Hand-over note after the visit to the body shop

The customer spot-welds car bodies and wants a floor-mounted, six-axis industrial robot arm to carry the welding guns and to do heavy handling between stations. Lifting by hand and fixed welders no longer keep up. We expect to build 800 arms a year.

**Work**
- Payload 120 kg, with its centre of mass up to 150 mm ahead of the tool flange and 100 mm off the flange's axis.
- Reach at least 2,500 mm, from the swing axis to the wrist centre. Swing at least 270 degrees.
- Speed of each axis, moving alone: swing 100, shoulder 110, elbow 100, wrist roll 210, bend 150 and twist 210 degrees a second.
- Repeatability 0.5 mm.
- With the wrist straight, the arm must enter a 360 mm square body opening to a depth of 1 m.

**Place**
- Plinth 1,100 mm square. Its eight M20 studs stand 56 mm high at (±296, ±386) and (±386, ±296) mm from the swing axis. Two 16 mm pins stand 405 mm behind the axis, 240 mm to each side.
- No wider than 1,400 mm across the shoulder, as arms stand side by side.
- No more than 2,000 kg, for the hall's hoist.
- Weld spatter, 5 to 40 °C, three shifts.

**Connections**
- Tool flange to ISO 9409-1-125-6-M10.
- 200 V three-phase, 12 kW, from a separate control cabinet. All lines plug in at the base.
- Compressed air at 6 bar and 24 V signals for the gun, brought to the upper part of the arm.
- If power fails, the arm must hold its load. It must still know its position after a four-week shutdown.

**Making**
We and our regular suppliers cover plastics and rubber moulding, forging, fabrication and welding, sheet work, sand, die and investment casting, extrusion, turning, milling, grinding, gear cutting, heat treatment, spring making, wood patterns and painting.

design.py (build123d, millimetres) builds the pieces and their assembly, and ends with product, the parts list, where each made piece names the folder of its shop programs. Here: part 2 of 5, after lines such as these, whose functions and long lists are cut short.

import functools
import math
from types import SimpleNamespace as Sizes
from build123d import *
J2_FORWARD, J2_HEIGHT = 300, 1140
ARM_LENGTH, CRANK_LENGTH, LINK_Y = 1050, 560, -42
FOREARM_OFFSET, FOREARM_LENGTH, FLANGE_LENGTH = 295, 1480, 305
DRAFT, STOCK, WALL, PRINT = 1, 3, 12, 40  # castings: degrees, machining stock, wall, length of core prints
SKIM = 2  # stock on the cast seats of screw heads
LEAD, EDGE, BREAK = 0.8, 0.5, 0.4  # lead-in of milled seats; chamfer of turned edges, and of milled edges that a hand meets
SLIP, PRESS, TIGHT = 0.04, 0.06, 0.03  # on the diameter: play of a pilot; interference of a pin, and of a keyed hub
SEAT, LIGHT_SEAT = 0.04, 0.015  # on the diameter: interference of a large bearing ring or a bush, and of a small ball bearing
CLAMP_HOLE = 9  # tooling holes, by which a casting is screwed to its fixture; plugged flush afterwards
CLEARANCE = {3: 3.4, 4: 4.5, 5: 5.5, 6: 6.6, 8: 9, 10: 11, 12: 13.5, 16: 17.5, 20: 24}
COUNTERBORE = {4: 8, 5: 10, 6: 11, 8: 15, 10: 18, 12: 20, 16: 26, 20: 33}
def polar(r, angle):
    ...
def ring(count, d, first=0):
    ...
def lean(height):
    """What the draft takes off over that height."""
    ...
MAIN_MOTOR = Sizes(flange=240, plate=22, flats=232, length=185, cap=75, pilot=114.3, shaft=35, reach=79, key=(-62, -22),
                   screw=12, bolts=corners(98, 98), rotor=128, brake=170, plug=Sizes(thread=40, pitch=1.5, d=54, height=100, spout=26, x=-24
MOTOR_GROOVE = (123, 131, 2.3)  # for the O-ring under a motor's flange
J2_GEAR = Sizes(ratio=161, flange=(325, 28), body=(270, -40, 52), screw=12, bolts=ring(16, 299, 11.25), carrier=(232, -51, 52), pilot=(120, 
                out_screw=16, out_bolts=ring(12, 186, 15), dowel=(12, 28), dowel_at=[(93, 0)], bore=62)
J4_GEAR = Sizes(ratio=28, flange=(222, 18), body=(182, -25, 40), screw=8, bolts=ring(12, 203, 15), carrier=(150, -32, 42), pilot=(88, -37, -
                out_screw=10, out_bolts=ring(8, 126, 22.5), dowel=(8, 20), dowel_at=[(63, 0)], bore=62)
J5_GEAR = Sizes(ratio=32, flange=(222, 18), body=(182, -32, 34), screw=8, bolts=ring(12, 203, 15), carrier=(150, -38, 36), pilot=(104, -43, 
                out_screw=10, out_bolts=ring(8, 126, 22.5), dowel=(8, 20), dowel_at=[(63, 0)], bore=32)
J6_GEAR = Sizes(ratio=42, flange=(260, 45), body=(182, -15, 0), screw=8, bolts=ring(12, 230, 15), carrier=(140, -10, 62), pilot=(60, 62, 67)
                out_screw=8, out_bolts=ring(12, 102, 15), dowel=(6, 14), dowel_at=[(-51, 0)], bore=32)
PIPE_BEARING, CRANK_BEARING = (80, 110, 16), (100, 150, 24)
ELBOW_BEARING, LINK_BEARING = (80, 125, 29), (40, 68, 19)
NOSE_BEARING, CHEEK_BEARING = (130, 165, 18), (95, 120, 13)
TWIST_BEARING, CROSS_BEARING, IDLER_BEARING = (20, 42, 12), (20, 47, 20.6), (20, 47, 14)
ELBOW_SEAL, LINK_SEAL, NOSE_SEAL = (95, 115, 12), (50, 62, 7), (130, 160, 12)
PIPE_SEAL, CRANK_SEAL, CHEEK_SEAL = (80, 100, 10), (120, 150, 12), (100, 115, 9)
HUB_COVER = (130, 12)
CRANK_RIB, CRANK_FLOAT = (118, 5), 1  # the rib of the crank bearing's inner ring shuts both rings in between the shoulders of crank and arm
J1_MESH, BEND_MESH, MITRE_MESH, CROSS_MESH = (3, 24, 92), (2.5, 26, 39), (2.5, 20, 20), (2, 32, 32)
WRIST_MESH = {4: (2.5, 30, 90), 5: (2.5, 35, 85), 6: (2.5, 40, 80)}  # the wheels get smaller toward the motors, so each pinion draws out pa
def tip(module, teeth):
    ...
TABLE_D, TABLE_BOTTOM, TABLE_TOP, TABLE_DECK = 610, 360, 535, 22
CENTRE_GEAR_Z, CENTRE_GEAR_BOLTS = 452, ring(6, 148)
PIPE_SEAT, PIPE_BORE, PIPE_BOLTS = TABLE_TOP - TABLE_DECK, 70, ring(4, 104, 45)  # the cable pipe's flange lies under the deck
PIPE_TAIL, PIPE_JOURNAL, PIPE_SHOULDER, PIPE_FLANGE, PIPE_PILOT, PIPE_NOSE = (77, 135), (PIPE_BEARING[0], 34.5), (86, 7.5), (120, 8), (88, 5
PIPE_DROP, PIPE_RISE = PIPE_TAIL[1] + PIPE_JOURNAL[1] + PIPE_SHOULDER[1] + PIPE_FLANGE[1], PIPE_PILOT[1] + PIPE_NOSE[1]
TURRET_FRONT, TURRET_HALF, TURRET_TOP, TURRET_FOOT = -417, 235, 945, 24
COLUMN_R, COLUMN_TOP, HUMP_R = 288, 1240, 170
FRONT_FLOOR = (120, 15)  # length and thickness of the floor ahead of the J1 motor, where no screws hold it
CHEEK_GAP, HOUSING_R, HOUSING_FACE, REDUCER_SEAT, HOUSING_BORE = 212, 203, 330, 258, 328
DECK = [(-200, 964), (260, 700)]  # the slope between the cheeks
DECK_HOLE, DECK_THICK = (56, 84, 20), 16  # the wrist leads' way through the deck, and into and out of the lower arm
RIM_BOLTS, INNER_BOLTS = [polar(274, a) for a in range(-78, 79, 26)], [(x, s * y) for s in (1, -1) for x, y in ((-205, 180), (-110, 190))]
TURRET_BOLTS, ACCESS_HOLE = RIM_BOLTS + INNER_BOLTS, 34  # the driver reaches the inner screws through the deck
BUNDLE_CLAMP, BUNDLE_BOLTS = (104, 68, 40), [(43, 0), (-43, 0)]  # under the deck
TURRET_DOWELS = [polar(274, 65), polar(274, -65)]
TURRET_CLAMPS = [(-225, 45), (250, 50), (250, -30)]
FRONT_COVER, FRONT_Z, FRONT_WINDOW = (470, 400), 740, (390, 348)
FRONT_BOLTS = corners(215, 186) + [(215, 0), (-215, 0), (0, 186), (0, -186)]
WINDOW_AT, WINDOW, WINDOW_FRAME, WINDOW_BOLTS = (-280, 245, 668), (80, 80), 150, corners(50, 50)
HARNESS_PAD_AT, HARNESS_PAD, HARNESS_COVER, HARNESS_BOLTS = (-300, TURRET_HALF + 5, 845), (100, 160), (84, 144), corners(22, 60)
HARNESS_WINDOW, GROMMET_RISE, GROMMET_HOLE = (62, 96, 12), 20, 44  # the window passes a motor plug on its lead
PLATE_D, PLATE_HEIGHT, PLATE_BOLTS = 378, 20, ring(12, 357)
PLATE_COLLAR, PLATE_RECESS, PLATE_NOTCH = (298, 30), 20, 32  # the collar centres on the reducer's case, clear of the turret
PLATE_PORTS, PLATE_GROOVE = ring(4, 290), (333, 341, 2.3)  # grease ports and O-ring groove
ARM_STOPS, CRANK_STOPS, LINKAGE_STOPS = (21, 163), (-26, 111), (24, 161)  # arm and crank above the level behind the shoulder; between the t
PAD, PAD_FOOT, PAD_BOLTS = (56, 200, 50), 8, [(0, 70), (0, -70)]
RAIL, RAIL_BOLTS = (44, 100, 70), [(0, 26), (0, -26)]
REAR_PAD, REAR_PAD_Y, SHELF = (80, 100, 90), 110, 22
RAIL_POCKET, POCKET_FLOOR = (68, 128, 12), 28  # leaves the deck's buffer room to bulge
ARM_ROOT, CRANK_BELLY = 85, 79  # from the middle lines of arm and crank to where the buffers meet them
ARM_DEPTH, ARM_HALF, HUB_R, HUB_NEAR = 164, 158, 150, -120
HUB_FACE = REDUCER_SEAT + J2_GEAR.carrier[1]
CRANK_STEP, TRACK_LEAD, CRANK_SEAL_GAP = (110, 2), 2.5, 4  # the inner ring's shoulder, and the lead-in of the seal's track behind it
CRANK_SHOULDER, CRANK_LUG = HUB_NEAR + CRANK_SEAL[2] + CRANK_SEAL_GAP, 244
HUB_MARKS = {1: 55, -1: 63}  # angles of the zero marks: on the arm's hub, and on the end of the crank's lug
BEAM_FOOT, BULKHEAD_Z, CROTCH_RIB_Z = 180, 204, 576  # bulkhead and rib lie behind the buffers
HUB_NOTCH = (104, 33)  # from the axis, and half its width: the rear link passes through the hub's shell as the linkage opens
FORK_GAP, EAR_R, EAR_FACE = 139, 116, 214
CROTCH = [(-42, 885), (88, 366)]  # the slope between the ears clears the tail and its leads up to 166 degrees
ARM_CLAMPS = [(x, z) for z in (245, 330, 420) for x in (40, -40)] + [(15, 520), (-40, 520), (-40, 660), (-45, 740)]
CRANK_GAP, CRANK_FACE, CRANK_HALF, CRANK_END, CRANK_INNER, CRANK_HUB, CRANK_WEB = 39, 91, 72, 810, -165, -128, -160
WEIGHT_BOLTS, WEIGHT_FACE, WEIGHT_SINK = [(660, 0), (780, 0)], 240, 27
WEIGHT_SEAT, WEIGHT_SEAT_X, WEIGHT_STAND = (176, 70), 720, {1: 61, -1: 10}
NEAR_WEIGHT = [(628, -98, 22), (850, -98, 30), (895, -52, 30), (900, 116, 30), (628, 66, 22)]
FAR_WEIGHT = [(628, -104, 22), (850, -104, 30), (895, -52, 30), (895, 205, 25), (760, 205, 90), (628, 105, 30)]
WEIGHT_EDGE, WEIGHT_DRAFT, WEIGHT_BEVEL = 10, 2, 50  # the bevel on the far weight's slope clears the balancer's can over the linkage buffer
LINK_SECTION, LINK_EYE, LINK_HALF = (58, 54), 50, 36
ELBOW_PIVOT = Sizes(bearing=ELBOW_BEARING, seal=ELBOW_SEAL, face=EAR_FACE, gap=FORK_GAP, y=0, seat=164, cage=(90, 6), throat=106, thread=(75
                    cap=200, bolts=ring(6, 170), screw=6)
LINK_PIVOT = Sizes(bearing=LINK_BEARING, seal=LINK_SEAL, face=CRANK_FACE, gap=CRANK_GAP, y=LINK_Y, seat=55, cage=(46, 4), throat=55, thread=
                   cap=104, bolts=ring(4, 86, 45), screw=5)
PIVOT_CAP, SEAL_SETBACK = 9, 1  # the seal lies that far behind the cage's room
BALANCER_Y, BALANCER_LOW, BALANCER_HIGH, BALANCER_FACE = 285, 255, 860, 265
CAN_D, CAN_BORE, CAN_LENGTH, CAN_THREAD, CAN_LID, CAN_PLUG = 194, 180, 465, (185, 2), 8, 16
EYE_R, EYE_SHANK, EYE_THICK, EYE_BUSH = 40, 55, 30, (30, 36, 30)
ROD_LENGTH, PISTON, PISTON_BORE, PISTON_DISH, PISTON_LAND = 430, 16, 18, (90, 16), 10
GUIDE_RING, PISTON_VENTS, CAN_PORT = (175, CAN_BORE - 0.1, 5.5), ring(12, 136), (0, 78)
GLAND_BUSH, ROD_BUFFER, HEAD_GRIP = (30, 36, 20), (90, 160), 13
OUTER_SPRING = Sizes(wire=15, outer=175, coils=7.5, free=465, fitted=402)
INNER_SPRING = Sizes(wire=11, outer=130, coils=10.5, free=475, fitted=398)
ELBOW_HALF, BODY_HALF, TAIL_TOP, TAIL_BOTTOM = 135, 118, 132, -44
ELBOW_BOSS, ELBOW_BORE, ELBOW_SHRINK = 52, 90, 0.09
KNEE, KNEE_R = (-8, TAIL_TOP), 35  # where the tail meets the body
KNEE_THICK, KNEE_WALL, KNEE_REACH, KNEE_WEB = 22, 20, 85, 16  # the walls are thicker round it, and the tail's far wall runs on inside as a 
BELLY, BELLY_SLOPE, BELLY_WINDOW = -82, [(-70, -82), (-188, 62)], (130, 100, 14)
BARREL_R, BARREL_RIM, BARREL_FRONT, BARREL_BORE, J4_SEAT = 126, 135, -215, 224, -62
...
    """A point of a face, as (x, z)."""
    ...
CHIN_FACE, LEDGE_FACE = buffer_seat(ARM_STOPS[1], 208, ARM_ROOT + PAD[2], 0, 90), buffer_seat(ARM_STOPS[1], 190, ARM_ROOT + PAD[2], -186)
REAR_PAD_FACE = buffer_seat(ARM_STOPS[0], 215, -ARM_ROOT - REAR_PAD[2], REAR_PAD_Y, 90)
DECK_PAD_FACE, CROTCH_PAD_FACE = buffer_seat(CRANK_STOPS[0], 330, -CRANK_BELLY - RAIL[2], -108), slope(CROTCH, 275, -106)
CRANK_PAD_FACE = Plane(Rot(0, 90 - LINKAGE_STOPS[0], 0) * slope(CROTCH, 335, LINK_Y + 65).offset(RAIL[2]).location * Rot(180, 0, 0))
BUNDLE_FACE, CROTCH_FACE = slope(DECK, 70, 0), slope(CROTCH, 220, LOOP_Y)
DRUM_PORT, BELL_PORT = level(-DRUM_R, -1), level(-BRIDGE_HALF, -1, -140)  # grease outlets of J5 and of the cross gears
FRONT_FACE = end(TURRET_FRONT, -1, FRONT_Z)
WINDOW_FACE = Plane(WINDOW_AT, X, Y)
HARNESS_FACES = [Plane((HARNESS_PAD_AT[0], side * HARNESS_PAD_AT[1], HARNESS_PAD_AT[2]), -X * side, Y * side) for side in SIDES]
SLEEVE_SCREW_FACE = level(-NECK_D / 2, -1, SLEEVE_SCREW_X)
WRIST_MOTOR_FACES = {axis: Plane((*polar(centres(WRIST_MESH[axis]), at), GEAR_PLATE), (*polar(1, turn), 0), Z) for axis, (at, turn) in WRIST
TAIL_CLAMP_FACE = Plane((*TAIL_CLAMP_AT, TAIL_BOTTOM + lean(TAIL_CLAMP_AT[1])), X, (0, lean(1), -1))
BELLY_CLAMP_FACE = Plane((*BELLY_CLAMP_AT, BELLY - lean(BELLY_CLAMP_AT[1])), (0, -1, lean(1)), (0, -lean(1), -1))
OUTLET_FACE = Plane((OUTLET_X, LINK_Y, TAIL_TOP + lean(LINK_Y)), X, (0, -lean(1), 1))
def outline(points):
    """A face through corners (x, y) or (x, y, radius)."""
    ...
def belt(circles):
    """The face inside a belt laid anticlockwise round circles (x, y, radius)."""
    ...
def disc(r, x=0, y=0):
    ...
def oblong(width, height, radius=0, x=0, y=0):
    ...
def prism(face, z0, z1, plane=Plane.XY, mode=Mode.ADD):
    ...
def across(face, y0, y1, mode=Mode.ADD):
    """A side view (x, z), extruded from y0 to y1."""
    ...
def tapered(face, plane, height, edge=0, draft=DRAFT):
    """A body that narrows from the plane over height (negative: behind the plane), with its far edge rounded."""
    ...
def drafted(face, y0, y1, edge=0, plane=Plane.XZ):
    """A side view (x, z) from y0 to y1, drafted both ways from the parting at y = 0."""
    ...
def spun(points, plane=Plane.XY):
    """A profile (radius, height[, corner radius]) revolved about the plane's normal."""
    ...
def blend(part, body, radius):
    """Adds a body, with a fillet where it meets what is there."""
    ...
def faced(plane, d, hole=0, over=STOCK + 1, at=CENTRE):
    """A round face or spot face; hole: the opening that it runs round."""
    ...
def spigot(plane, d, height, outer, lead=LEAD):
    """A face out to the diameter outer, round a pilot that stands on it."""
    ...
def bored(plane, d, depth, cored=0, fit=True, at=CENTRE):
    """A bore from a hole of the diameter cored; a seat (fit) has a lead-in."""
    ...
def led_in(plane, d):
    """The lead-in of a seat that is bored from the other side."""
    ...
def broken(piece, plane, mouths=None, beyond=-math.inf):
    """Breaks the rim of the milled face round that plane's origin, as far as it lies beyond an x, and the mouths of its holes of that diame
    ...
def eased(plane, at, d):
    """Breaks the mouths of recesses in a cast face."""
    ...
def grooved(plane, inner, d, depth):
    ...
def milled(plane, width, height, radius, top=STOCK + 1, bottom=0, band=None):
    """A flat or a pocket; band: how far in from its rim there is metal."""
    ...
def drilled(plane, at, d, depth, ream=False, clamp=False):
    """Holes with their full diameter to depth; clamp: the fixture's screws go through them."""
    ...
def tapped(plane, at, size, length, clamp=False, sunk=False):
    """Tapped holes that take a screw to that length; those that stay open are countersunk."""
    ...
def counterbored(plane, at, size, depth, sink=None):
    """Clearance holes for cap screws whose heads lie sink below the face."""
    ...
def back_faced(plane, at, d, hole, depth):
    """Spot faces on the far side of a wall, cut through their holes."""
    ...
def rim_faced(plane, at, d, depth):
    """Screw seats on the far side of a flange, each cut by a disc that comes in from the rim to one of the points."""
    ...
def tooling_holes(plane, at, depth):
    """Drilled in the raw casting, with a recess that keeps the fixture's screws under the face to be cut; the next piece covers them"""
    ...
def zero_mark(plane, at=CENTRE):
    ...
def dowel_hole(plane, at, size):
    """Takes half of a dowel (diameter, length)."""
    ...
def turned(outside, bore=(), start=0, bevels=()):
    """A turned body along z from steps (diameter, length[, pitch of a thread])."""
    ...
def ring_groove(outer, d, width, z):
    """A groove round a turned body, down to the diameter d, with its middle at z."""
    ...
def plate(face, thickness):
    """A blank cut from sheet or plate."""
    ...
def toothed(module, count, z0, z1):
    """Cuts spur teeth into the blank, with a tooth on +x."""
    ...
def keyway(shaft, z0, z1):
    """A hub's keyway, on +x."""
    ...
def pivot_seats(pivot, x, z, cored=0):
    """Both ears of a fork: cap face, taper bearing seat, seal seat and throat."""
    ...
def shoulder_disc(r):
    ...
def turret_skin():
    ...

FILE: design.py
@functools.cache
def turret_room():
    """The motor's room under the deck, and the slot between the cheeks over it."""
    floor, inner = TABLE_TOP + TURRET_FOOT, TURRET_HALF - WALL
    deck, ceiling = [(-395, DECK[0][1], 20), (*DECK[0], 40), DECK[1]], DECK[0][1] - DECK_THICK
    fall = math.atan2(DECK[0][1] - DECK[1][1], DECK[1][0] - DECK[0][0])
    slot = outline([side_view(CHIN_FACE, 70, 0, 0), (*side_view(CHIN_FACE, -80, 0, 0), 20), *deck, (260, 1490), (-620, 1490)])
    under = outline([(-500, floor), (300, floor), beneath(DECK, 585), (*beneath(DECK, DECK_THICK * math.tan(fall / 2)), 40), (-500, ceiling)])
    with BuildPart() as hollow_cheeks:
        prism(disc(COLUMN_R - WALL) & oblong(200, 600, 0, -100 - WALL), 700, 1400)
        across(slot - shoulder_disc(HOUSING_R), -300, 300, Mode.INTERSECT)
    with BuildPart() as room:
        prism((disc(COLUMN_R - WALL) & oblong(200, 600, 0, -100 - WALL)) + oblong(290, 2 * inner, 10, TURRET_FRONT + 16 + 145), floor, 1000)
        add(spun([(0, floor), (HUMP_R - WALL, floor), (HUMP_R - WALL, 765, 20), (92, 824), (0, 880)]))
        add(spun([(0, floor + 8), (230, floor + 8), (228, 602, 6), (0, 672)]))
        across(under, -300, 300, Mode.INTERSECT)
        across(slot, -CHEEK_GAP, CHEEK_GAP)
        add(hollow_cheeks.part)
        prism(oblong(RAIL_POCKET[0] + 2 * SHELF, RAIL_POCKET[1] + 2 * SHELF, SHELF), -POCKET_FLOOR, 18, DECK_PAD_FACE, Mode.SUBTRACT)
        prism(oblong(*RAIL_POCKET), 0, RAIL[2], DECK_PAD_FACE)
        # The rear buffer's shelf spans from a web on the deck to the far cheek
        front, back = (side_view(REAR_PAD_FACE, side * (REAR_PAD[0] / 2 + 4), 0, 0) for side in SIDES)
        across(outline([front, back, (back[0], back[1] - SHELF), (front[0], front[1] - SHELF)]), REAR_PAD_Y - REAR_PAD[1] / 2, COLUMN_R, Mode.SUBTRACT)
        across(outline([front, back, (back[0], 835), (front[0], 885)]), REAR_PAD_Y - SHELF / 2, REAR_PAD_Y + SHELF / 2, Mode.SUBTRACT)
        for at in INNER_BOLTS:
            prism(disc(ACCESS_HOLE / 2, *at), 800, 980)
            prism(disc(ACCESS_HOLE / 2, *at), floor, floor + 2, mode=Mode.SUBTRACT)
        for side in SIDES:
            small, large = J2_GEAR.body[0] / 2 - STOCK, HOUSING_BORE / 2 - STOCK
            add(spun([(0, 200), (small, 200), (small, REDUCER_SEAT + STOCK), (large, REDUCER_SEAT + STOCK), (large, HOUSING_FACE + 5), (0, HOUSING_FACE + 5)],
                     flank(side, 0, -J2_FORWARD, J2_HEIGHT)))
        prism(oblong(370, 256, 15, -118) + disc(195), TABLE_TOP - 10, floor + 9)
        sill, thin = TURRET_FRONT + 16, TABLE_TOP + FRONT_FLOOR[1]
        across(outline([(sill, floor), (sill, thin, 4), (sill + FRONT_FLOOR[0], thin, 20), (sill + FRONT_FLOOR[0] + 4 * (floor - thin), floor)]), 10 - inner, inner - 10)
        prism(oblong(*DECK_HOLE, -J2_FORWARD), 930, 980)
        prism(oblong(*FRONT_WINDOW, 25), -20, 1, FRONT_FACE)
        prism(oblong(*WINDOW, 15), -30, 1, WINDOW_FACE)
        for face in HARNESS_FACES:
            prism(oblong(*HARNESS_WINDOW), -30, 1, face)
    return room.part


def make_turret():
    bottom, floor = level(TABLE_TOP, -1), level(TABLE_TOP + TURRET_FOOT)
    with BuildPart() as turret:
        add(turret_skin())
        add(turret_room(), mode=Mode.SUBTRACT)
        for side in SIDES:
            face, seat = (flank(side, y, -J2_FORWARD, J2_HEIGHT) for y in (HOUSING_FACE, REDUCER_SEAT))
            drilled(flank(side, COLUMN_R, -J2_FORWARD, J2_HEIGHT), seen(side, TURRET_CLAMPS), CLAMP_HOLE, COLUMN_R - CHEEK_GAP + 1, clamp=True)
            faced(face, 2 * HOUSING_R, HOUSING_BORE - 10)
            bored(face, HOUSING_BORE, HOUSING_FACE - REDUCER_SEAT - STOCK, HOUSING_BORE - 2 * STOCK)
            bored(seat.offset(STOCK), HOUSING_BORE - 1, STOCK, J2_GEAR.body[0] - 2 * STOCK, False)
            bored(seat, J2_GEAR.body[0], REDUCER_SEAT - CHEEK_GAP + 1, J2_GEAR.body[0] - 2 * STOCK)
            tapped(seat, J2_GEAR.bolts, J2_GEAR.screw, 22)
            tapped(face, PLATE_BOLTS, 8, 16)
            lug = flank(side, BALANCER_FACE, -J2_FORWARD, J2_HEIGHT + BALANCER_LOW)
            faced(lug, 96)
            bored(lug, EYE_BUSH[0], BALANCER_FACE - CHEEK_GAP + 1)
            zero_mark(radial(flank(side, 0, -J2_FORWARD, J2_HEIGHT), HOUSING_R - lean(CHEEK_GAP), -side * HUB_MARKS[side], CHEEK_GAP + 12))
        faced(bottom, TABLE_D + 4, 130)
        drilled(bottom, RIM_BOLTS, CLEARANCE[16], TURRET_FOOT + 10)
        bored(bottom, CLEARANCE[16], TURRET_FOOT + 3, fit=False, at=INNER_BOLTS)
        drilled(bottom, TURRET_DOWELS, 12, TURRET_FOOT + 8, ream=True)
        faced(floor, 30, over=9, at=RIM_BOLTS)
        back_faced(bottom, INNER_BOLTS, 27, CLEARANCE[16], TURRET_FOOT)
        tapped(LEDGE_FACE, RAIL_BOLTS, 8, 12)
        drilled(BUNDLE_FACE, BUNDLE_BOLTS, CLEARANCE[6], DECK_THICK + 1)
        tapped(CHIN_FACE, PAD_BOLTS, 8, 14)
        tapped(DECK_PAD_FACE, RAIL_BOLTS, 8, 14)
        tapped(REAR_PAD_FACE, RAIL_BOLTS, 8, SHELF)
        tapped(FRONT_FACE, FRONT_BOLTS, 6, 16)
        tapped(WINDOW_FACE, WINDOW_BOLTS, 6, 10)
        for face in HARNESS_FACES:
            tapped(face, HARNESS_BOLTS, 6, 17)
    return turret.part


@functools.cache
def motor_plate_skin():
    """z = 0 on the turret; parted at the rim's inner edge."""
    collar, recess, low = PLATE_COLLAR[0] / 2 + STOCK, J2_GEAR.body[0] / 2 - STOCK, -PLATE_COLLAR[1] - STOCK
    with BuildPart() as skin:
        add(spun([(54, low + PLATE_RECESS), (recess - 1, low + PLATE_RECESS), (recess, low), (collar, low), (collar + 1, -STOCK), (PLATE_D / 2, -STOCK),
                  (PLATE_D / 2 - 1, PLATE_HEIGHT + STOCK), (54, PLATE_HEIGHT + STOCK), (53, -STOCK)]))
    return skin.part


def make_motor_plate():
    """It centres the motor on the reducer's case, wherever that has settled in the turret; both seats are bored in one holding."""
    inside, collar, outside = level(0, -1), level(-PLATE_COLLAR[1], -1), level(PLATE_HEIGHT)
    web = PLATE_HEIGHT + PLATE_COLLAR[1] - PLATE_RECESS
    with BuildPart() as part:
        add(motor_plate_skin())
        faced(collar, PLATE_COLLAR[0] + 12, 100)
        spigot(inside, *PLATE_COLLAR, PLATE_D + 4)
        grooved(inside, *PLATE_GROOVE)
        bored(collar, J2_GEAR.body[0], PLATE_RECESS, J2_GEAR.body[0] - 44)
        faced(collar.offset(-PLATE_RECESS), J2_GEAR.body[0] - 20, 100)
        bored(collar.offset(-PLATE_RECESS), MAIN_MOTOR.pilot, web + 1, 104)
        bored(collar, PLATE_NOTCH, PLATE_RECESS, fit=False, at=PLATE_PORTS)  # lets the grease into the recess
        faced(outside, PLATE_D + 4, 100)
        led_in(outside, MAIN_MOTOR.pilot)
        tapped(outside, PLATE_PORTS, 10, web)
        counterbored(outside, PLATE_BOLTS, 8, PLATE_HEIGHT + 1)
        grooved(outside, *MOTOR_GROOVE)
        tapped(outside, MAIN_MOTOR.bolts, MAIN_MOTOR.screw, 18)
        broken(part, inside)
        broken(part, outside, COUNTERBORE[8])
    return part.part


@functools.cache
def arm_skin():
    """z runs up from the shoulder."""
    with BuildPart() as skin:
        add(drafted(disc(HUB_R), HUB_NEAR - STOCK, HUB_FACE + STOCK, 5))
        half = ARM_DEPTH / 2
        add(drafted(outline([(-half - 22, 60), (half + 22, 60), (half, 200, 300), (half, 1000), (-half, 1000), (-half, 200, 300)]), -ARM_HALF, ARM_HALF, 16))
        add(drafted(belt([(0, 905, half - 4), (0, ARM_LENGTH, EAR_R - 6)]), -190, 190, 14))
        add(drafted(disc(EAR_R, 0, ARM_LENGTH), -EAR_FACE - STOCK, EAR_FACE + STOCK, 8))
        add(drafted(disc(36, 0, BALANCER_HIGH), -BALANCER_FACE - STOCK, BALANCER_FACE + STOCK, 4))
        add(tapered(disc(HUB_R + 7), flank(-1, ARM_HALF + 1), STOCK - HUB_NEAR - ARM_HALF - 1, 4), mode=Mode.SUBTRACT)  # room for the crank's hub
    return skin.part


@functools.cache
def arm_room():
    """Hollow hub and beam, the cables' slot and the link's notch in the hub, the holes in bulkhead, rib and crotch, and the fork."""
    inner, wall, section = ARM_DEPTH / 2 - 11, ARM_HALF - 10, oblong(ARM_DEPTH, 2 * ARM_HALF)
    floor, top, boss = BULKHEAD_Z + DECK_THICK, beneath(CROTCH, 12), CRANK_SHOULDER + CRANK_BEARING[2] + HUB_COVER[1] + 4
    with BuildPart() as room:
        prism(oblong(2 * inner, 2 * wall, 12), 60, 900)
        across(outline([(-100, BEAM_FOOT), (100, BEAM_FOOT), beneath(CROTCH, 560), top, (-100, top[1])]), -200, 200, Mode.INTERSECT)
        prism(section - oblong(*DECK_HOLE), BULKHEAD_Z, floor, mode=Mode.SUBTRACT)
        prism(section - oblong(*DECK_HOLE, -38, LOOP_Y), CROTCH_RIB_Z, CROTCH_RIB_Z + WALL, mode=Mode.SUBTRACT)
        across(oblong(2 * inner, BEAM_FOOT - 96, 0, 0, BEAM_FOOT / 2 + 48), HUB_NEAR + 24, wall - 12)
        add(spun([(0, HUB_NEAR - 10), (62, HUB_NEAR - 10), (62, boss), (86, boss, 4), (92, HUB_NEAR + 13, 6), (HUB_R - 16, HUB_NEAR + 13, 10),
                  (HUB_R - 18, HUB_FACE - 18, 8), (116, HUB_FACE - 18, 4), (110, HUB_FACE - 32, 4), (50, HUB_FACE - 32), (50, HUB_FACE + 10), (0, HUB_FACE + 10)], flank(1, 0)))
        across(outline([(0, 0), polar(240, -172), (0, -400), polar(240, -8)]), -52, 52)
        across(outline([(-160, 885), (*CROTCH[0], 20), CROTCH[1], (160, CROTCH[1][1]), (160, 1210), (-160, 1210)]), -FORK_GAP, FORK_GAP)
        across(oblong(HUB_R, HUB_R, 0, HUB_NOTCH[0] - WALL + HUB_R / 2, HUB_R / 2 + 5) & disc(HUB_R - 8), LINK_Y - HUB_NOTCH[1] - WALL, LINK_Y + HUB_NOTCH[1] + WALL, Mode.SUBTRACT)
        prism(oblong(HUB_R, 2 * HUB_NOTCH[1], 8, HUB_NOTCH[0] + HUB_R / 2, LINK_Y), -HUB_R, HUB_R)
        prism(Rot(0, 0, 90) * oblong(*DECK_HOLE), -DECK_THICK - 1, 1, CROTCH_FACE)
        across(disc(ELBOW_PIVOT.throat / 2 - STOCK, 0, ARM_LENGTH), -EAR_FACE - 10, EAR_FACE + 10)
    return room.part


def make_lower_arm():
    far, near = flank(1, HUB_FACE), flank(-1, -HUB_NEAR)
    with BuildPart() as arm:
        add(arm_skin())
        add(arm_room(), mode=Mode.SUBTRACT)
        for side in SIDES:
            drilled(flank(side, ARM_HALF), seen(side, ARM_CLAMPS), CLAMP_HOLE, 12, clamp=True)
            faced(flank(side, EAR_FACE, 0, ARM_LENGTH), 2 * EAR_R, ELBOW_PIVOT.throat - 10)
            boss = flank(side, BALANCER_FACE, 0, BALANCER_HIGH)
            faced(boss, 72)
            bored(boss, EYE_BUSH[0], 38)
        pivot_seats(ELBOW_PIVOT, 0, ARM_LENGTH, ELBOW_PIVOT.throat - 2 * STOCK)
        faced(far, 2 * HUB_R, 96)
        bored(far, J2_GEAR.pilot[0], 8, 100)
        tapped(far, J2_GEAR.out_bolts, J2_GEAR.out_screw, 32)
        dowel_hole(far, J2_GEAR.dowel_at, J2_GEAR.dowel)
        faced(near, 2 * HUB_R + 4, 120)
        seat = CRANK_SHOULDER + CRANK_BEARING[2] + CRANK_FLOAT - HUB_NEAR
        bored(near, CRANK_BEARING[1] - LIGHT_SEAT, seat, 124)
        bored(near.offset(-seat), HUB_COVER[0], HUB_COVER[1] + 4, 124)
        zero_mark(radial(flank(1, 0), HUB_R - lean(HUB_FACE - 20), -HUB_MARKS[1], HUB_FACE - 13))
        tapped(CROTCH_PAD_FACE, RAIL_BOLTS, 8, DECK_THICK)
    return arm.part


@functools.cache
def crank_skin():
    """x runs from the shoulder to the link's pin; parted at z = 0. Its flank steps in to pass the balancer."""
    outer, face = -HUB_FACE - STOCK, CRANK_FACE + STOCK + 2
    plan = [(0, outer + 7), (265, outer + 7, 60), (325, outer + 26, 60), (390, outer + 27, 60), (470, LINK_Y - face, 40),
            (CRANK_END + 20, LINK_Y - face), (CRANK_END + 20, LINK_Y + face), (370, LINK_Y + face, 40), (290, LINK_Y, 40), (190, LINK_Y - 10, 40), (110, CRANK_HUB), (0, CRANK_HUB)]
    side = [(0, -148), (105, -128, 60), (165, -90, 60), (300, -78, 200), (440, -CRANK_HALF, 200), (CRANK_END - 4, -CRANK_HALF, 25), (CRANK_END, 0), (CRANK_END - 4, CRANK_HALF, 25),
            (440, CRANK_HALF, 200), (300, 84, 200), (0, 130)]
    nose, pad = CRANK_SHOULDER + CRANK_BEARING[2] + STOCK, ARM_ROOT + PAD[2] - RAIL[2]
    with BuildPart() as lug:  # meets the upper buffer
        across(Rot(0, 0, ARM_STOPS[1] - CRANK_STOPS[1]) * outline([(100, pad), (CRANK_LUG, pad, 6), (CRANK_LUG, pad - 36, 20), (120, pad - 155)]), -250, 0)
        add(drafted(oblong(300, CRANK_INNER - outer - 2, 0, 0, (CRANK_INNER + outer) / 2 + 2), -250, 0, plane=Plane.XY), mode=Mode.INTERSECT)
    with BuildPart() as horn:  # carries the buffer that meets the lower arm
        x, z = side_view(CRANK_PAD_FACE, 0, -RAIL[1] / 2 - 6, 0)
        across(outline([side_view(CRANK_PAD_FACE, 0, 125, 0), (x, z, 8), (x + 16, z, 8), (x + 45, CRANK_HALF - 12)]), -100, 100)
        add(tapered(oblong(300, RAIL[0] + 7, 0, x, CRANK_PAD_FACE.origin.Y), level(CRANK_HALF - 20), 150), mode=Mode.INTERSECT)
    with BuildPart() as skin:
        add(drafted(outline(plan), -150, 150, plane=Plane.XY))
        across(outline(side), -250, 150, Mode.INTERSECT)
        add([lug.part, horn.part])
        add(spun([(0, outer), (HUB_R, outer, 5), (HUB_R, CRANK_HUB, 8), (CRANK_SEAL[0] / 2 + STOCK, CRANK_HUB), (CRANK_SEAL[0] / 2 + STOCK, CRANK_SHOULDER + STOCK),
                  (CRANK_BEARING[0] / 2 + STOCK, CRANK_SHOULDER + STOCK), (CRANK_BEARING[0] / 2 + STOCK, nose), (0, nose)], flank(1, 0)))
    return skin.part


@functools.cache
def crank_room():
    """A pocket beside the link's slot, the slot, the scoop that clears the lower arm and its hub, and the hole in the hub"""
    with BuildPart() as room:
        prism(outline([(266, -170, 10), (345, -170, 30), (480, -100), (480, -70), (326, -70)]), -80, 80)
        across(outline([(262, -52, 8), (475, -46, 10), (475, 44, 10), (440, 44, 10), (262, -22, 8)]), -200, 0, Mode.INTERSECT)
        across(outline([(190, 100), (190, -36), (480, -36, 30), (505, -100), (CRANK_END + 20, -100), (CRANK_END + 20, 100)]), LINK_Y - CRANK_GAP, LINK_Y + CRANK_GAP)
        scoop = outline([(-10, -103), (470, 77), (160, 160), (-10, 160)])
        across(scoop - disc(HUB_R - 1), CRANK_INNER, 130)
        add(spun([(72, CRANK_WEB, 10), (112, CRANK_WEB, 14), (118, CRANK_HUB), (HUB_R + 6, CRANK_HUB, 12), (HUB_R + 6, 130), (72, 130)], flank(1, 0)))
        across(outline([(382, 45), (470, 77), (382, 140)]), -HUB_FACE, CRANK_INNER)
        across(disc(35), -HUB_FACE - 10, HUB_NEAR + 50)
    return room.part


def make_crank():
    hub, shoulder = flank(-1, HUB_FACE), flank(1, CRANK_SHOULDER)
    with BuildPart() as crank:
        add(crank_skin())
        add(crank_room(), mode=Mode.SUBTRACT)
        for side in SIDES:
            cheek = flank(side, CRANK_FACE + side * LINK_Y)
            milled(flank(side, CRANK_FACE + side * LINK_Y, 660), 330, 2 * CRANK_HALF + 24, 10, 6)
            tapped(cheek, WEIGHT_BOLTS, 20, CRANK_FACE - CRANK_GAP)
        pivot_seats(LINK_PIVOT, CRANK_LENGTH, 0)
        faced(hub, 2 * HUB_R + 4, 66)
        bored(hub, J2_GEAR.pilot[0], 8, 70)
        tapped(hub, J2_GEAR.out_bolts, J2_GEAR.out_screw, 32)
        dowel_hole(hub, J2_GEAR.dowel_at, J2_GEAR.dowel)
        zero_mark(radial(flank(-1, 0), CRANK_LUG + 5.5, HUB_MARKS[-1], HUB_FACE - 15))
        faced(shoulder.offset(CRANK_BEARING[2]), 110, 66)
        spigot(shoulder, CRANK_BEARING[0] + SLIP + LIGHT_SEAT, CRANK_BEARING[2], 146)
        spigot(shoulder.offset(-CRANK_STEP[1]), *CRANK_STEP, 156, EDGE)
        spigot(flank(1, CRANK_HUB + 1), CRANK_SEAL[0] + SLIP, CRANK_SHOULDER - CRANK_STEP[1] - CRANK_HUB - 1, 166, TRACK_LEAD)
        tapped(CRANK_PAD_FACE, RAIL_BOLTS, 8, 14)
        for side in SIDES:
            broken(crank, flank(side, CRANK_FACE + side * LINK_Y, CRANK_LENGTH), beyond=CRANK_LENGTH)
    return crank.part


def weight_outline(side):
    return outline([(x, -side * z, r) for x, z, r in (FAR_WEIGHT if side > 0 else NEAR_WEIGHT)])


def weight_height(side):
    return WEIGHT_FACE - CRANK_FACE - side * LINK_Y

def weight_skin(side):
    """A weight lies with its seat on z = 0, seen from its own side."""
    inner = level(WEIGHT_STAND[side])
    with BuildPart() as skin:
        add(tapered(weight_outline(side), inner, weight_height(side) - WEIGHT_STAND[side], draft=WEIGHT_DRAFT))
        if side > 0:
            high, low = (Vector(x, -z, weight_height(side)) for x, z, _ in FAR_WEIGHT[-2:])
            along = (high - low).normalized()
            bevel = Plane(low - Z * WEIGHT_BEVEL, along, along.cross(Z) + Z)
            split(bisect_by=bevel, keep=Keep.BOTTOM)
            fillet(skin.faces().filter_by(bevel).edges() + skin.faces().sort_by(Axis.Z)[-1].edges(), WEIGHT_EDGE)
        else:
            fillet(skin.faces().sort_by(Axis.Z)[-1].edges(), WEIGHT_EDGE)
        blend(skin, tapered(oblong(*WEIGHT_SEAT, 20, WEIGHT_SEAT_X), inner.offset(2), -WEIGHT_STAND[side] - STOCK - 2), 3)
    return skin.part


def counterweight(side):
    with BuildPart() as part:
        add(weight_skin(side))
        milled(level(0, -1, WEIGHT_SEAT_X), *WEIGHT_SEAT, 10)
        counterbored(level(weight_height(side)), WEIGHT_BOLTS, 20, weight_height(side) + 1, WEIGHT_SINK)
        eased(level(weight_height(side)), WEIGHT_BOLTS, COUNTERBORE[20])
    return part.part


def make_near_counterweight():
    return counterweight(-1)


def make_far_counterweight():
    return counterweight(1)


@functools.cache
def link_skin():
    with BuildPart() as skin:
        add(drafted(oblong(LINK_SECTION[0], ARM_LENGTH, 0, 0, ARM_LENGTH / 2), -LINK_SECTION[1] / 2, LINK_SECTION[1] / 2, 8))
        for z in (0, ARM_LENGTH):
            blend(skin, drafted(disc(LINK_EYE, 0, z), -LINK_HALF - STOCK, LINK_HALF + STOCK, 2), 8)
    return skin.part


def make_rear_link():
    with BuildPart() as link:
        add(link_skin())
        for z in (0, ARM_LENGTH):
            for side in SIDES:
                faced(flank(side, LINK_HALF, 0, z), 2 * LINK_EYE + 4)
            bored(flank(1, LINK_HALF, 0, z), LINK_BEARING[0], 2 * LINK_HALF + 0.5)
    return link.part


@functools.cache
def elbow_skin():
    front, rim = BARREL_FRONT - STOCK, BARREL_RIM
    body = [(-188, 250), (*BELLY_SLOPE[1], 20), (*BELLY_SLOPE[0], 60), (75, BELLY, 70), (110, 0, 40), (70, TAIL_TOP, 20), (*KNEE, KNEE_R), (KNEE[0], 250)]
    tail = [(0, TAIL_BOTTOM), (CRANK_LENGTH + 62, TAIL_BOTTOM, 40), (CRANK_LENGTH + 62, TAIL_TOP, 35), (*KNEE, KNEE_R), (KNEE[0], 215, 25), (-70, 215, 25), (-70, 50, 60)]
    with BuildPart() as skin:
        add(spun([(0, front), (rim, front), (rim, front + 30, 4), (BARREL_R, front + 40, 10), (BARREL_R, -40, 10), (rim, -30, 4), (rim, STOCK), (0, STOCK)], end(0, 1, FOREARM_OFFSET)))
        add(drafted(oblong(-BARREL_FRONT - 20, 40, 0, BARREL_FRONT / 2, FOREARM_OFFSET + BARREL_RIB - 20), -BARREL_RIB, BARREL_RIB, 6))
        add(drafted(outline(body), -BODY_HALF, BODY_HALF, 6))
        add(drafted(outline(tail), LINK_Y - CRANK_FACE + 3, LINK_Y + CRANK_FACE - 3, 8))
        add(drafted(disc(72), -ELBOW_HALF - STOCK, ELBOW_HALF + STOCK, 4))
        add(drafted(disc(58, CRANK_LENGTH), LINK_Y - CRANK_FACE - STOCK, LINK_Y + CRANK_FACE + STOCK, 2))
    return skin.part


@functools.cache
def elbow_room():
    """The barrel, the hollow body and tail round their bosses, and the link's slot."""
    inner, small, large = CRANK_FACE - 15, J4_GEAR.body[0] / 2 - STOCK, BARREL_BORE / 2 - STOCK
    body = outline([(-174, 240), (-174, 66, 12), (-64, -68, 46), (65, -68, 56), (94, 0, 26), (60, KNEE[1] - KNEE_THICK, 8),
                    (KNEE[0] - KNEE_THICK, KNEE[1] - KNEE_THICK, KNEE_R + KNEE_THICK), (KNEE[0] - KNEE_THICK, 240)])
    tail = outline([(-40, -24), (110, -24), (160, -30), (CRANK_LENGTH - 70, -30), (CRANK_LENGTH - 50, 56, 20), (CRANK_LENGTH + 48, 56, 8), (CRANK_LENGTH + 48, TAIL_TOP - 14, 22),
                    (130, TAIL_TOP - 14), (60, KNEE[1] - KNEE_THICK), (-40, KNEE[1] - KNEE_THICK)]) - disc(66)
    with BuildPart() as room:
        across(body - disc(66) - oblong(170, 120, 0, 35, -30), WALL - BODY_HALF, BODY_HALF - WALL)
        feed_rib = oblong(100, 60, 0, 65, -60) - disc(48)
        across(body - feed_rib, ELBOW_BOSS - ELBOW_HALF, ELBOW_HALF - ELBOW_BOSS)
        prism(disc(BARREL_R + 2), BARREL_FRONT, 0, end(0, 1, FOREARM_OFFSET), Mode.SUBTRACT)
        across(tail, LINK_Y - inner + 14, LINK_Y + inner)
        for side in SIDES:
            add(spun([(0, 0), (KNEE_REACH + KNEE_WALL, 0), (KNEE_REACH - KNEE_WALL, -KNEE_WALL, 20), (0, -KNEE_WALL)], flank(side, BODY_HALF, *KNEE)), mode=Mode.SUBTRACT)
        web = outline([(-100, 200), (-60, 20), (40, -75), (120, -75), (120, 200)]) - disc(ELBOW_BORE / 2 + 8)
        across(web, LINK_Y + inner, LINK_Y + inner + KNEE_WEB, Mode.SUBTRACT)
        across(outline([(300, -100), (CRANK_LENGTH + 100, -100), (CRANK_LENGTH + 100, 60), (300, 60)]), LINK_Y - CRANK_GAP, LINK_Y + CRANK_GAP)
        add(spun([(0, BARREL_FRONT - 10), (TUBE_PILOT / 2 - STOCK, BARREL_FRONT - 10), (TUBE_PILOT / 2 - STOCK, BARREL_FRONT + 28), (BARREL_R - 14, BARREL_FRONT + 45, 8),
                  (BARREL_R - 14, J4_SEAT - 45, 8), (small, J4_SEAT - 28), (small, J4_SEAT + STOCK), (large, J4_SEAT + STOCK), (large, 10), (0, 10)], end(0, 1, FOREARM_OFFSET)))
        across(disc(ELBOW_BORE / 2 - STOCK), -ELBOW_HALF - 10, ELBOW_HALF + 10)
        prism(oblong(*BELLY_WINDOW), -20, 1, slope(BELLY_SLOPE, 85, 0))
    return room.part


def make_elbow_housing():
    back, front, seat = end(0, 1, FOREARM_OFFSET), end(BARREL_FRONT, -1, FOREARM_OFFSET), end(J4_SEAT, 1, FOREARM_OFFSET)
    with BuildPart() as housing:
        add(elbow_skin())
        add(elbow_room(), mode=Mode.SUBTRACT)
        for side in SIDES:
            tapped(flank(side, BODY_HALF), seen(side, ELBOW_MOUNTS), 10, WALL, clamp=True, sunk=True)
            faced(flank(side, ELBOW_HALF), 146, 80)
            bored(flank(side, ELBOW_HALF), ELBOW_BORE, ELBOW_BOSS + 1, ELBOW_BORE - 2 * STOCK)
            faced(flank(side, CRANK_FACE + side * LINK_Y, CRANK_LENGTH), 120)
        pivot_seats(LINK_PIVOT, CRANK_LENGTH, 0)
        for face in (back, front):
            tooling_holes(face, BARREL_CLAMPS, -BARREL_FRONT / 2)
        faced(back, 2 * BARREL_RIM + 4, BARREL_BORE - 10)
        bored(back, BARREL_BORE, -J4_SEAT - STOCK, BARREL_BORE - 2 * STOCK)
        bored(seat.offset(STOCK), BARREL_BORE - 1, STOCK, J4_GEAR.body[0] - 2 * STOCK, False)
        bored(seat, J4_GEAR.body[0], 32, J4_GEAR.body[0] - 2 * STOCK)
        tapped(seat, J4_GEAR.bolts, J4_GEAR.screw, 17)
        tapped(back, BARREL_BOLTS, 8, 17)
        faced(front, 2 * BARREL_RIM + 4, TUBE_PILOT - 10)
        bored(front, TUBE_PILOT, 10, TUBE_PILOT - 2 * STOCK)
        tapped(front, BARREL_BOLTS, 10, 18)
        tapped(TAIL_CLAMP_FACE, TAIL_CLAMP_BOLTS, 6, 15)
        tapped(BELLY_CLAMP_FACE, TAIL_CLAMP_BOLTS, 6, 15)
        tapped(OUTLET_FACE, OUTLET_BOLTS, 6, 15)
        for face in (back, front, *[flank(side, CRANK_FACE + side * LINK_Y, CRANK_LENGTH) for side in SIDES], *[flank(side, ELBOW_HALF) for side in SIDES]):
            broken(housing, face)
    return housing.part


@functools.cache
def forearm_skin():
    """z runs forward from the barrel; +x is its top; parted at y = 0."""
    r, nose = TUBE_D / 2, BARREL_FRONT - TUBE_END + STOCK
    with BuildPart() as skin:
        add(spun([(0, -8 - STOCK), (TUBE_PILOT / 2 + STOCK, -8 - STOCK), (TUBE_PILOT / 2 + STOCK, -STOCK), (BARREL_RIM, -STOCK), (BARREL_RIM, TUBE_FLANGE + SKIM, 6), (r + 14, TUBE_FLANGE + SKIM, 5),
                  (r, 70, 100), (r, nose - 62, 20), (COLLAR_D / 2, nose - 50, 6), (COLLAR_D / 2, nose), (0, nose)]))
        gusset = outline([(r - 4, TUBE_FLANGE - 4), (BARREL_RIM - 2, TUBE_FLANGE - 4), (BARREL_RIM - 2, TUBE_FLANGE + 16, 10), (r - 4, GUSSET[1] + TUBE_FLANGE)])
        with PolarLocations(0, GUSSETS, 45):
            add(drafted(gusset, -GUSSET[0] / 2, GUSSET[0] / 2))
        for z in TUBE_BOSSES:
            add(spun([(0, 60), (30, 60), (20, TUBE_BOSS_TOP - 1), (0, TUBE_BOSS_TOP)], Plane((0, 0, z), Z, X)))
    return skin.part


@functools.cache
def forearm_room():
    r, nose = TUBE_D / 2 - TUBE_WALL, BARREL_FRONT - TUBE_END
    return spun([(0, -20), (r, -20), (r, nose - 70, 10), (78, nose - 50, 10), (78, nose + 10), (0, nose + 10)])


def make_forearm():
    root, nose = level(0, -1), level(BARREL_FRONT - TUBE_END)
    with BuildPart() as forearm:
        add(forearm_skin())
        add(forearm_room(), mode=Mode.SUBTRACT)
        tooling_holes(root, BARREL_BOLTS, TUBE_FLANGE + SKIM)
        faced(root.offset(8), TUBE_PILOT + 12, 166)
        spigot(root, TUBE_PILOT, 8, 2 * BARREL_RIM + 4)
        rim_faced(root, *TUBE_SEATS, TUBE_FLANGE)
        drilled(root, BARREL_BOLTS, CLEARANCE[10], TUBE_FLANGE + 1)
        faced(nose, COLLAR_D + 4, 152)
        bored(nose, NOSE_SPIGOT[0], NOSE_SEAT, 156)
        bored(nose.offset(-NOSE_SEAT), NOSE_BEARING[1], NOSE_BEARING[2] + 0.6, 156)  # the ring floats: the warm forearm grows 0.3 more than the roll tube
        tapped(nose, NOSE_BOLTS, 5, 12)
        for z in TUBE_BOSSES:
            tapped(end(TUBE_BOSS_TOP, 1, z), CENTRE, 8, 11)
        zero_mark(end(COLLAR_D / 2, 1, BARREL_FRONT - TUBE_END - 32))
        for face in (root, nose):
            broken(forearm, face)
    return forearm.part


def diamond(inset=0):
    """The gearbox seen from behind: a square on its corner, cut off above the tail."""
    reach, cut = DIAMOND - inset * math.sqrt(2), DIAMOND_CUT - inset
    return outline([(reach, 0, 14), (0, reach, 14), (-reach, 0, 14), (cut - reach, -cut, 14), (reach - cut, -cut, 14)])


def gear_case_body(inset, front, back):
    """z runs back from the barrel: a cone, a bulge round each pinion, and the diamond."""
    with BuildPart() as body:
        loft([level(front) * disc(142 - inset), level(CASE_SLAB + 14) * disc(168 - inset * 1.6, 0, 20)])
        for axis, face in WRIST_MOTOR_FACES.items():
            r = max(68, tip(*WRIST_MESH[axis][:2]) / 2 + 20)
            add(tapered(disc(r - 1.3 * inset, face.origin.X, face.origin.Y), level(CASE_SLAB + 13), WHEEL_X[axis] - 20 + inset - CASE_SLAB - 13, 14 - inset, 3))
        add(tapered(diamond(2.2 * inset), level(back), CASE_SLAB + 1.2 * inset - back, 4))  # its floor feeds the walls from the rim
    return body.part


@functools.cache
def gear_case_skin():
    with BuildPart() as skin:
        add(gear_case_body(0, -STOCK, CASE_BACK + STOCK))
        add(tapered(disc(BARREL_BORE / 2 + STOCK), Plane.XY, -6 - STOCK))
    return skin.part


@functools.cache
def gear_case_room():
    with BuildPart() as room:
        add(gear_case_body(10, CASE_FRONT + SKIM, CASE_BACK + STOCK))
        add(tapered(disc(100), level(CASE_FRONT + SKIM + 1), -40))
    return room.part


def make_gear_case():
    front, back = level(0, -1), level(CASE_BACK)
    with BuildPart() as case:
        add(gear_case_skin())
        add(gear_case_room(), mode=Mode.SUBTRACT)
        faced(front.offset(6), BARREL_BORE + 14, 194)
        spigot(front, BARREL_BORE, 6, 290)
        drilled(level(CASE_FRONT + SKIM), BARREL_BOLTS, CLEARANCE[8], CASE_FRONT + SKIM + STOCK + 1, clamp=True)
        faced(level(CASE_FRONT), COUNTERBORE[8], at=BARREL_BOLTS)
        milled(level(CASE_BACK, 1, 0, (DIAMOND - DIAMOND_CUT) / 2 - 2), 2 * DIAMOND, DIAMOND + DIAMOND_CUT, 10)
        tapped(back, CASE_BOLTS, 8, 16)
        drilled(back.offset(STOCK), CASE_DOWELS, 8, CASE_BACK - CASE_SLAB + STOCK + 2, ream=True, clamp=True)
        tapped(level(CASE_SLAB - 6, -1), [(x, -y) for x, y in CASE_MOUNTS], 8, 20, sunk=True)
        broken(case, back)
    return case.part


@functools.cache
def wrist_skin():
    r, flange, back = NECK_D / 2, NECK_FLANGE[0] / 2, NECK_FACE + STOCK
    with BuildPart() as skin:
        add(drafted(disc(DRUM_R), -DRUM_HALF - STOCK, DRUM_HALF + STOCK, 2))
        add(spun([(0, 20), (r + 4, 20), (r + 3, 100, 100), (r, 130, 100), (r, NECK_FACE - NECK_FLANGE[1], 3), (flange, NECK_FACE - NECK_FLANGE[1]), (flange, back),
                  (NECK_PILOT / 2 + STOCK, back), (NECK_PILOT / 2 + STOCK, back + 4), (0, back + 4)], end(0)))
    return skin.part


@functools.cache
def wrist_room():
    """The bevel gears' room and the neck"""
    neck, near, far = NECK_BORE / 2, J5_GEAR.pilot[0] / 2, TRUNNION_PILOT / 2
    with BuildPart() as room:
        add(spun([(0, -75), (near - STOCK, -75), (near - STOCK, -52), (near + 1, -48), (near + 1, 44, 8), (far - STOCK, 44), (far - STOCK, 75), (0, 75)], flank(1, 0)))
        add(spun([(0, 0), (neck + 2, 0), (neck + 2, BEND_PINION_BACK), (neck - STOCK, BEND_PINION_BACK + 4), (neck - STOCK, NECK_FACE + 15), (0, NECK_FACE + 15)], end(0)))
    return room.part


def make_wrist_housing():
    near, far, back = flank(-1, DRUM_HALF), flank(1, DRUM_HALF), end(NECK_FACE)
    with BuildPart() as housing:
        add(wrist_skin())
        add(wrist_room(), mode=Mode.SUBTRACT)
        faced(near, 2 * DRUM_R + 4, 94)
        bored(near, J5_GEAR.pilot[0], 15, J5_GEAR.pilot[0] - 2 * STOCK)
        tapped(near, J5_GEAR.out_bolts, J5_GEAR.out_screw, 17)
        faced(far, 2 * DRUM_R + 4, 46)
        bored(far, TRUNNION_PILOT, 19, TRUNNION_PILOT - 2 * STOCK)
        tapped(far, TRUNNION_BOLTS, 6, 18)
        faced(back.offset(4), NECK_PILOT + 16, 62)
        spigot(back, NECK_PILOT - SLIP, 4, NECK_FLANGE[0] + 6)
        bored(back.offset(4), NECK_BORE, NECK_FACE + 4 - BEND_PINION_BACK, NECK_BORE - 2 * STOCK)
        for screw in splayed(end(NECK_FACE, -1)):
            faced(screw.offset(NECK_GRIP), COUNTERBORE[10], over=8)
            drilled(screw.offset(NECK_GRIP), CENTRE, CLEARANCE[10], NECK_GRIP + 2)
        tapped(SLEEVE_SCREW_FACE, CENTRE, 6, (NECK_D - NECK_BORE) / 2)
        dowel_hole(back, NECK_DOWEL_AT, NECK_DOWEL)
        dowel_hole(near, J5_GEAR.dowel_at, J5_GEAR.dowel)
        tapped(DRUM_PORT, CENTRE, 10, 24)
        zero_mark(level(DRUM_R - lean(DRUM_HALF - 14), 1, 0, DRUM_HALF - 10))
    return housing.part


def cheek_outline(inset=0):
    with BuildSketch() as sketch:
        Circle(CHEEK_R - inset)
        add(outline([(0, CHEEK_HALF - inset), (CHEEK_END + inset, CHEEK_HALF - inset, 16), (CHEEK_END + inset, inset - CHEEK_HALF, 16), (0, inset - CHEEK_HALF)]))
        fillet(sketch.vertices().filter_by_position(Axis.X, -CHEEK_R, -1), 25)
    return sketch.face()


@functools.cache
def tilt_skin():
    with BuildPart() as skin:
        add(drafted(disc(DISC_R), -DISC_FACE - STOCK, 0, 3))
        add(drafted(cheek_outline(), 0, CHEEK_FACE + CHEEK_STOCK, 2))
        add(drafted(oblong(150, 2 * BRIDGE_HALF, 0, -125), -108, 88, 34))
        add(spun([(0, 130), (BRIDGE_HALF - 8, 130), (BRIDGE_HALF + 4, 164, 30), (BELL_R, 186, 8), (BELL_R, J6_SEAT + STOCK), (0, J6_SEAT + STOCK)], end(0, -1)))
    return skin.part


@functools.cache
def tilt_room():
    """The fork, the seats of both reducers and the gears' rooms"""
    small, large = J5_GEAR.body[0] / 2 - STOCK, BARREL_BORE / 2 - STOCK
    with BuildPart() as room:
        across(outline([(160, 160), (-150, 160), (-84, 42, 30), (-84, -42, 30), (-150, -160), (160, -160)]), -TILT_GAP, TILT_GAP)
        add(spun([(0, 0), (small, 0), (small, J5_SEAT + STOCK), (large, J5_SEAT + STOCK), (large, DISC_FACE + 10), (0, DISC_FACE + 10)], flank(-1, 0))
            & Solid.make_box(300, 100, 300, Plane((-150, -TILT_GAP - 100, -150))))
        across(disc(53), 0, CHEEK_FACE)
        across(disc(66) + oblong(76 - CROSS_X, 76, 38, CROSS_X / 2), CHEEK_FLOOR + STOCK, CHEEK_FACE + 10)
        add(spun([(0, 96), (40, 96, 4), (60, 112, 10), (62, 165, 10), (small, 190, 6), (small, J6_SEAT + 10), (0, J6_SEAT + 10)], end(0, -1)))
        add(drafted(oblong(*BRIDGE_ROOM), *BRIDGE_ROOM_Y, 14))
    return room.part


def make_tilting_body():
    near, seat, far, front = flank(-1, DISC_FACE), flank(-1, J5_SEAT), flank(1, CHEEK_FACE), end(-J6_SEAT, -1)
    floor, cross = flank(1, CHEEK_FLOOR), flank(1, CHEEK_FLOOR, CROSS_X)
    with BuildPart() as body:
        add(tilt_skin())
        add(tilt_room(), mode=Mode.SUBTRACT)
        tooling_holes(near, DISC_CLAMPS, DISC_FACE - TILT_GAP)
        faced(near, 2 * DISC_R + 2, BARREL_BORE - 10)
        bored(near, BARREL_BORE, DISC_FACE - J5_SEAT - STOCK - 1, BARREL_BORE - 2 * STOCK)
        bored(seat.offset(STOCK + 1), BARREL_BORE - 1, STOCK + 1, J5_GEAR.body[0] - 2 * STOCK, False)
        bored(seat, J5_GEAR.body[0], J5_SEAT - TILT_GAP + 0.5, J5_GEAR.body[0] - 2 * STOCK)
        tapped(seat, J5_GEAR.bolts, J5_GEAR.screw, 17)
        tapped(near, DISC_BOLTS, 6, 13)
        milled(flank(1, CHEEK_FACE, (CHEEK_END + CHEEK_R) / 2), CHEEK_R - CHEEK_END, 2 * CHEEK_R, 10, CHEEK_STOCK)
        tapped(far, CHEEK_BOLTS, 6, 12)
        drilled(far, CHEEK_DOWELS, 6, 13, ream=True)
        faced(floor, 130, 102)
        faced(floor, 18, at=CHEEK_KEEPERS)
        room = CHEEK_BEARING[2] + 2 * CHEEK_FLOAT
        bored(floor, CHEEK_BEARING[1], room, 106)
        bored(floor.offset(-room), CHEEK_SEAL[1], CHEEK_FLOOR - room - TILT_GAP + 0.5, 106)
        tapped(floor, CHEEK_KEEPERS, 5, 10)
        zero_mark(level(CHEEK_R - lean(TILT_GAP + 12), 1, 0, TILT_GAP + 16))
        tapped(BELL_PORT, CENTRE, 10, 10)
        drilled(BELL_PORT, CENTRE, 8, 36)
        faced(cross, 75)
        bored(cross, CROSS_BEARING[1], CROSS_BEARING[2])
        bored(cross.offset(-CROSS_BEARING[2]), 40, 16, fit=False)
        tapped(cross, KEEPERS, 5, 10)
        faced(front, 2 * BELL_R + 4, J6_GEAR.body[0] - 10)
        bored(front, J6_GEAR.body[0], 18, J6_GEAR.body[0] - 2 * STOCK)
        tapped(front, J6_GEAR.bolts, J6_GEAR.screw, 15)
        for face in (near, far, front):
            broken(body, face)
    return body.part


# ================================================================ turned pieces and gears
def make_centre_gear():
    """J1's wheel, on the reducer's input sleeve"""
    module, _, teeth = J1_MESH
    with BuildPart() as gear:
        turned([(170, 10), (tip(module, teeth), 35)], [(110, 7), (92, 10), (PIPE_SEAL[1], PIPE_SEAL[2] + 2), (PIPE_BEARING[1] - LIGHT_SEAT, PIPE_BEARING[2])])
        drilled(level(45), ring(3, 140, 30), CLAMP_HOLE, 46, clamp=True)
        counterbored(level(45), CENTRE_GEAR_BOLTS, 8, 46)
        toothed(module, teeth, 10, 45)
    return gear.part


def make_j1_pinion():
    module, teeth, _ = J1_MESH
    with BuildPart() as pinion:
        turned([(tip(module, teeth), 40), (58, 22)], [(MAIN_MOTOR.shaft, 62)])
        tapped(end(-29, -1, 51), CENTRE, 8, 12)
        keyway(MAIN_MOTOR.shaft, 0, 62)
        toothed(module, teeth, 0, 40)
    return pinion.part


def make_cable_pipe():
    """Hangs under the table's deck, through the J1 reducer; z = 0 on its seat. Its pilot is short, so that the table finds the reducer's pilot first.
    Its journal is induction-hardened for the lip seal, to DIN 3760"""
    pilot = (PIPE_PILOT[0] - SLIP, PIPE_PILOT[1])
    with BuildPart() as pipe:
        turned([PIPE_TAIL, PIPE_JOURNAL, PIPE_SHOULDER, PIPE_FLANGE, pilot, PIPE_NOSE], [(PIPE_BORE, PIPE_DROP + PIPE_RISE)], -PIPE_DROP, [(PIPE_SEAL[0], 1.2)])
        tapped(level(0), PIPE_BOLTS, 5, PIPE_FLANGE[1])
    return pipe.part


def pivot_pin(pivot, middle):
    """Its locknuts draw both cones and their sleeves up solid against the middle member"""
    journal = pivot.seat + pivot.bearing[2] - 4  # the thread runs out under the bearing
    thread = (pivot.thread[0], pivot.nut[1] + 8, pivot.thread[1])
    seats = [(pivot.bearing[0], journal - middle[1] / 2), middle, (pivot.bearing[0], journal - middle[1] / 2)] if middle else [(pivot.bearing[0], 2 * journal)]
    with BuildPart() as pin:
        turned([thread, *seats, thread], start=-journal - thread[1])
    return pin.part


def make_elbow_pin():
    """It slides into the housing's bosses while they are 90 K warmer."""
    return pivot_pin(ELBOW_PIVOT, (ELBOW_BORE + ELBOW_SHRINK, 2 * ELBOW_HALF - 1))


def make_link_pin():
    """A push fit, h6 in H7."""
    return pivot_pin(LINK_PIVOT, None)


def make_elbow_sleeve():
    """The seal's track, and the pin's stop; its length is ground to give the bearings their preload"""
    length, collar, cage = ELBOW_PIVOT.seat - ELBOW_HALF, 8, ELBOW_PIVOT.cage
    with BuildPart() as sleeve:
        turned([(ELBOW_PIVOT.throat - 3, collar), (ELBOW_SEAL[0], length - collar - cage[1]), cage], [(ELBOW_BEARING[0] + SLIP, length)], ELBOW_HALF, [(ELBOW_SEAL[0], 2)])
    return sleeve.part


def make_link_sleeve():
    """The seal's track; its length is ground to give the bearings their preload"""
    length, cage = LINK_PIVOT.seat - LINK_HALF, LINK_PIVOT.cage
    with BuildPart() as sleeve:
        turned([(LINK_SEAL[0], length - cage[1]), cage], [(LINK_BEARING[0] + SLIP, length)], LINK_HALF, [(LINK_SEAL[0], 1.5)])
    return sleeve.part


def pivot_cap(pivot):
    with BuildPart() as cap:
        turned([(pivot.bearing[1] - 0.3, 3), (pivot.cap, PIVOT_CAP)], start=-3)
        counterbored(level(PIVOT_CAP), pivot.bolts, pivot.screw, PIVOT_CAP + 1, pivot.screw)
    return cap.part


def make_elbow_cap():
    return pivot_cap(ELBOW_PIVOT)


def make_link_cap():
    return pivot_cap(LINK_PIVOT)


def make_balancer_can():
    length, mouth = CAN_LENGTH - 2 * CAN_LID, [(CAN_THREAD[0] + 1, 5), (CAN_THREAD[0], CAN_PLUG + 2, CAN_THREAD[1])]
    with BuildPart() as can:
        turned([(CAN_D, length)], [*mouth, (CAN_BORE, length - 2 * (CAN_PLUG + 7)), *mouth[::-1]])
    return can.part


def can_end(bore):
    """Screws into the can with a pin spanner, under a press that holds the springs. The spanner's holes are blind, so the can is shut."""
    turned([(CAN_D, CAN_LID), (CAN_THREAD[0], CAN_PLUG, CAN_THREAD[1])], bore)
    drilled(level(0, -1), ring(2, 110), 8, 12)


def make_balancer_gland():
    with BuildPart() as gland:
        can_end([GLAND_BUSH[1:], (OUTER_SPRING.outer + 2, CAN_LID + CAN_PLUG - GLAND_BUSH[2])])
    return gland.part


def make_balancer_head():
    """Its plug comes out to grease bore, guide ring and springs."""
    with BuildPart() as head:
        can_end([(CLEARANCE[16], HEAD_GRIP), (COUNTERBORE[16], CAN_LID + CAN_PLUG - HEAD_GRIP)])
        tapped(level(0, -1), [CAN_PORT], 10, CAN_LID + CAN_PLUG)
    return head.part


def make_balancer_rod():
    with BuildPart() as rod:
        turned([(16, 20, 2), (EYE_BUSH[0], ROD_LENGTH), (PISTON_BORE - SLIP, PISTON - 4), (16, 22, 2)], start=-20)
    return rod.part


def make_balancer_piston():
    """Dished round its nut, which leaves the springs the can's whole length. Only its guide ring touches the bore"""
    inner, outer = (s.outer - 2 * s.wire - 2 for s in (INNER_SPRING, OUTER_SPRING))
    height, step = PISTON + PISTON_DISH[1], OUTER_SPRING.fitted - INNER_SPRING.fitted
    with BuildPart() as piston:
        turned([(inner, height - PISTON_LAND - step), (outer, step), (CAN_BORE - 1.5, PISTON_LAND)], [(PISTON_BORE, PISTON), PISTON_DISH])
        ring_groove(CAN_BORE - 1.5, GUIDE_RING[0], GUIDE_RING[2] + 0.1, height - PISTON_LAND / 2)
        drilled(level(height), PISTON_VENTS, 5, PISTON_LAND + step + 1)
    return piston.part


def make_balancer_eye():
    shank = end(EYE_SHANK, 1, EYE_THICK / 2)
    with BuildPart() as eye:
        plate(outline([(EYE_SHANK + 2, -EYE_R), (EYE_SHANK + 2, EYE_R), (-EYE_R, EYE_R, EYE_R), (-EYE_R, -EYE_R, EYE_R)]), EYE_THICK)
        bored(level(EYE_THICK), EYE_BUSH[1], EYE_THICK + 0.5)
        milled(shank, 2 * EYE_R + 10, EYE_THICK + 10, 10, 3)
        tapped(shank, CENTRE, 16, 20)
    return eye.part


def make_balancer_pin():
    with BuildPart() as pin:
        turned([(EYE_BUSH[0] + PRESS, 36), (46, 5), (EYE_BUSH[0], EYE_THICK + 0.5)], start=-36)
        tapped(level(EYE_THICK + 5.5), CENTRE, 8, 14)
    return pin.part


def make_balancer_cap():
    with BuildPart() as cap:
        turned([(56, 11)], [(CLEARANCE[8], 3), (COUNTERBORE[8], 8)])
    return cap.part


def coil_spring(size):
    with BuildPart() as spring:
        prism(disc(size.outer / 2) - disc(size.outer / 2 - size.wire), 0, size.fitted)
    return spring.part


def make_balancer_outer_spring():
    return coil_spring(OUTER_SPRING)


def make_balancer_inner_spring():
    return coil_spring(INNER_SPRING)
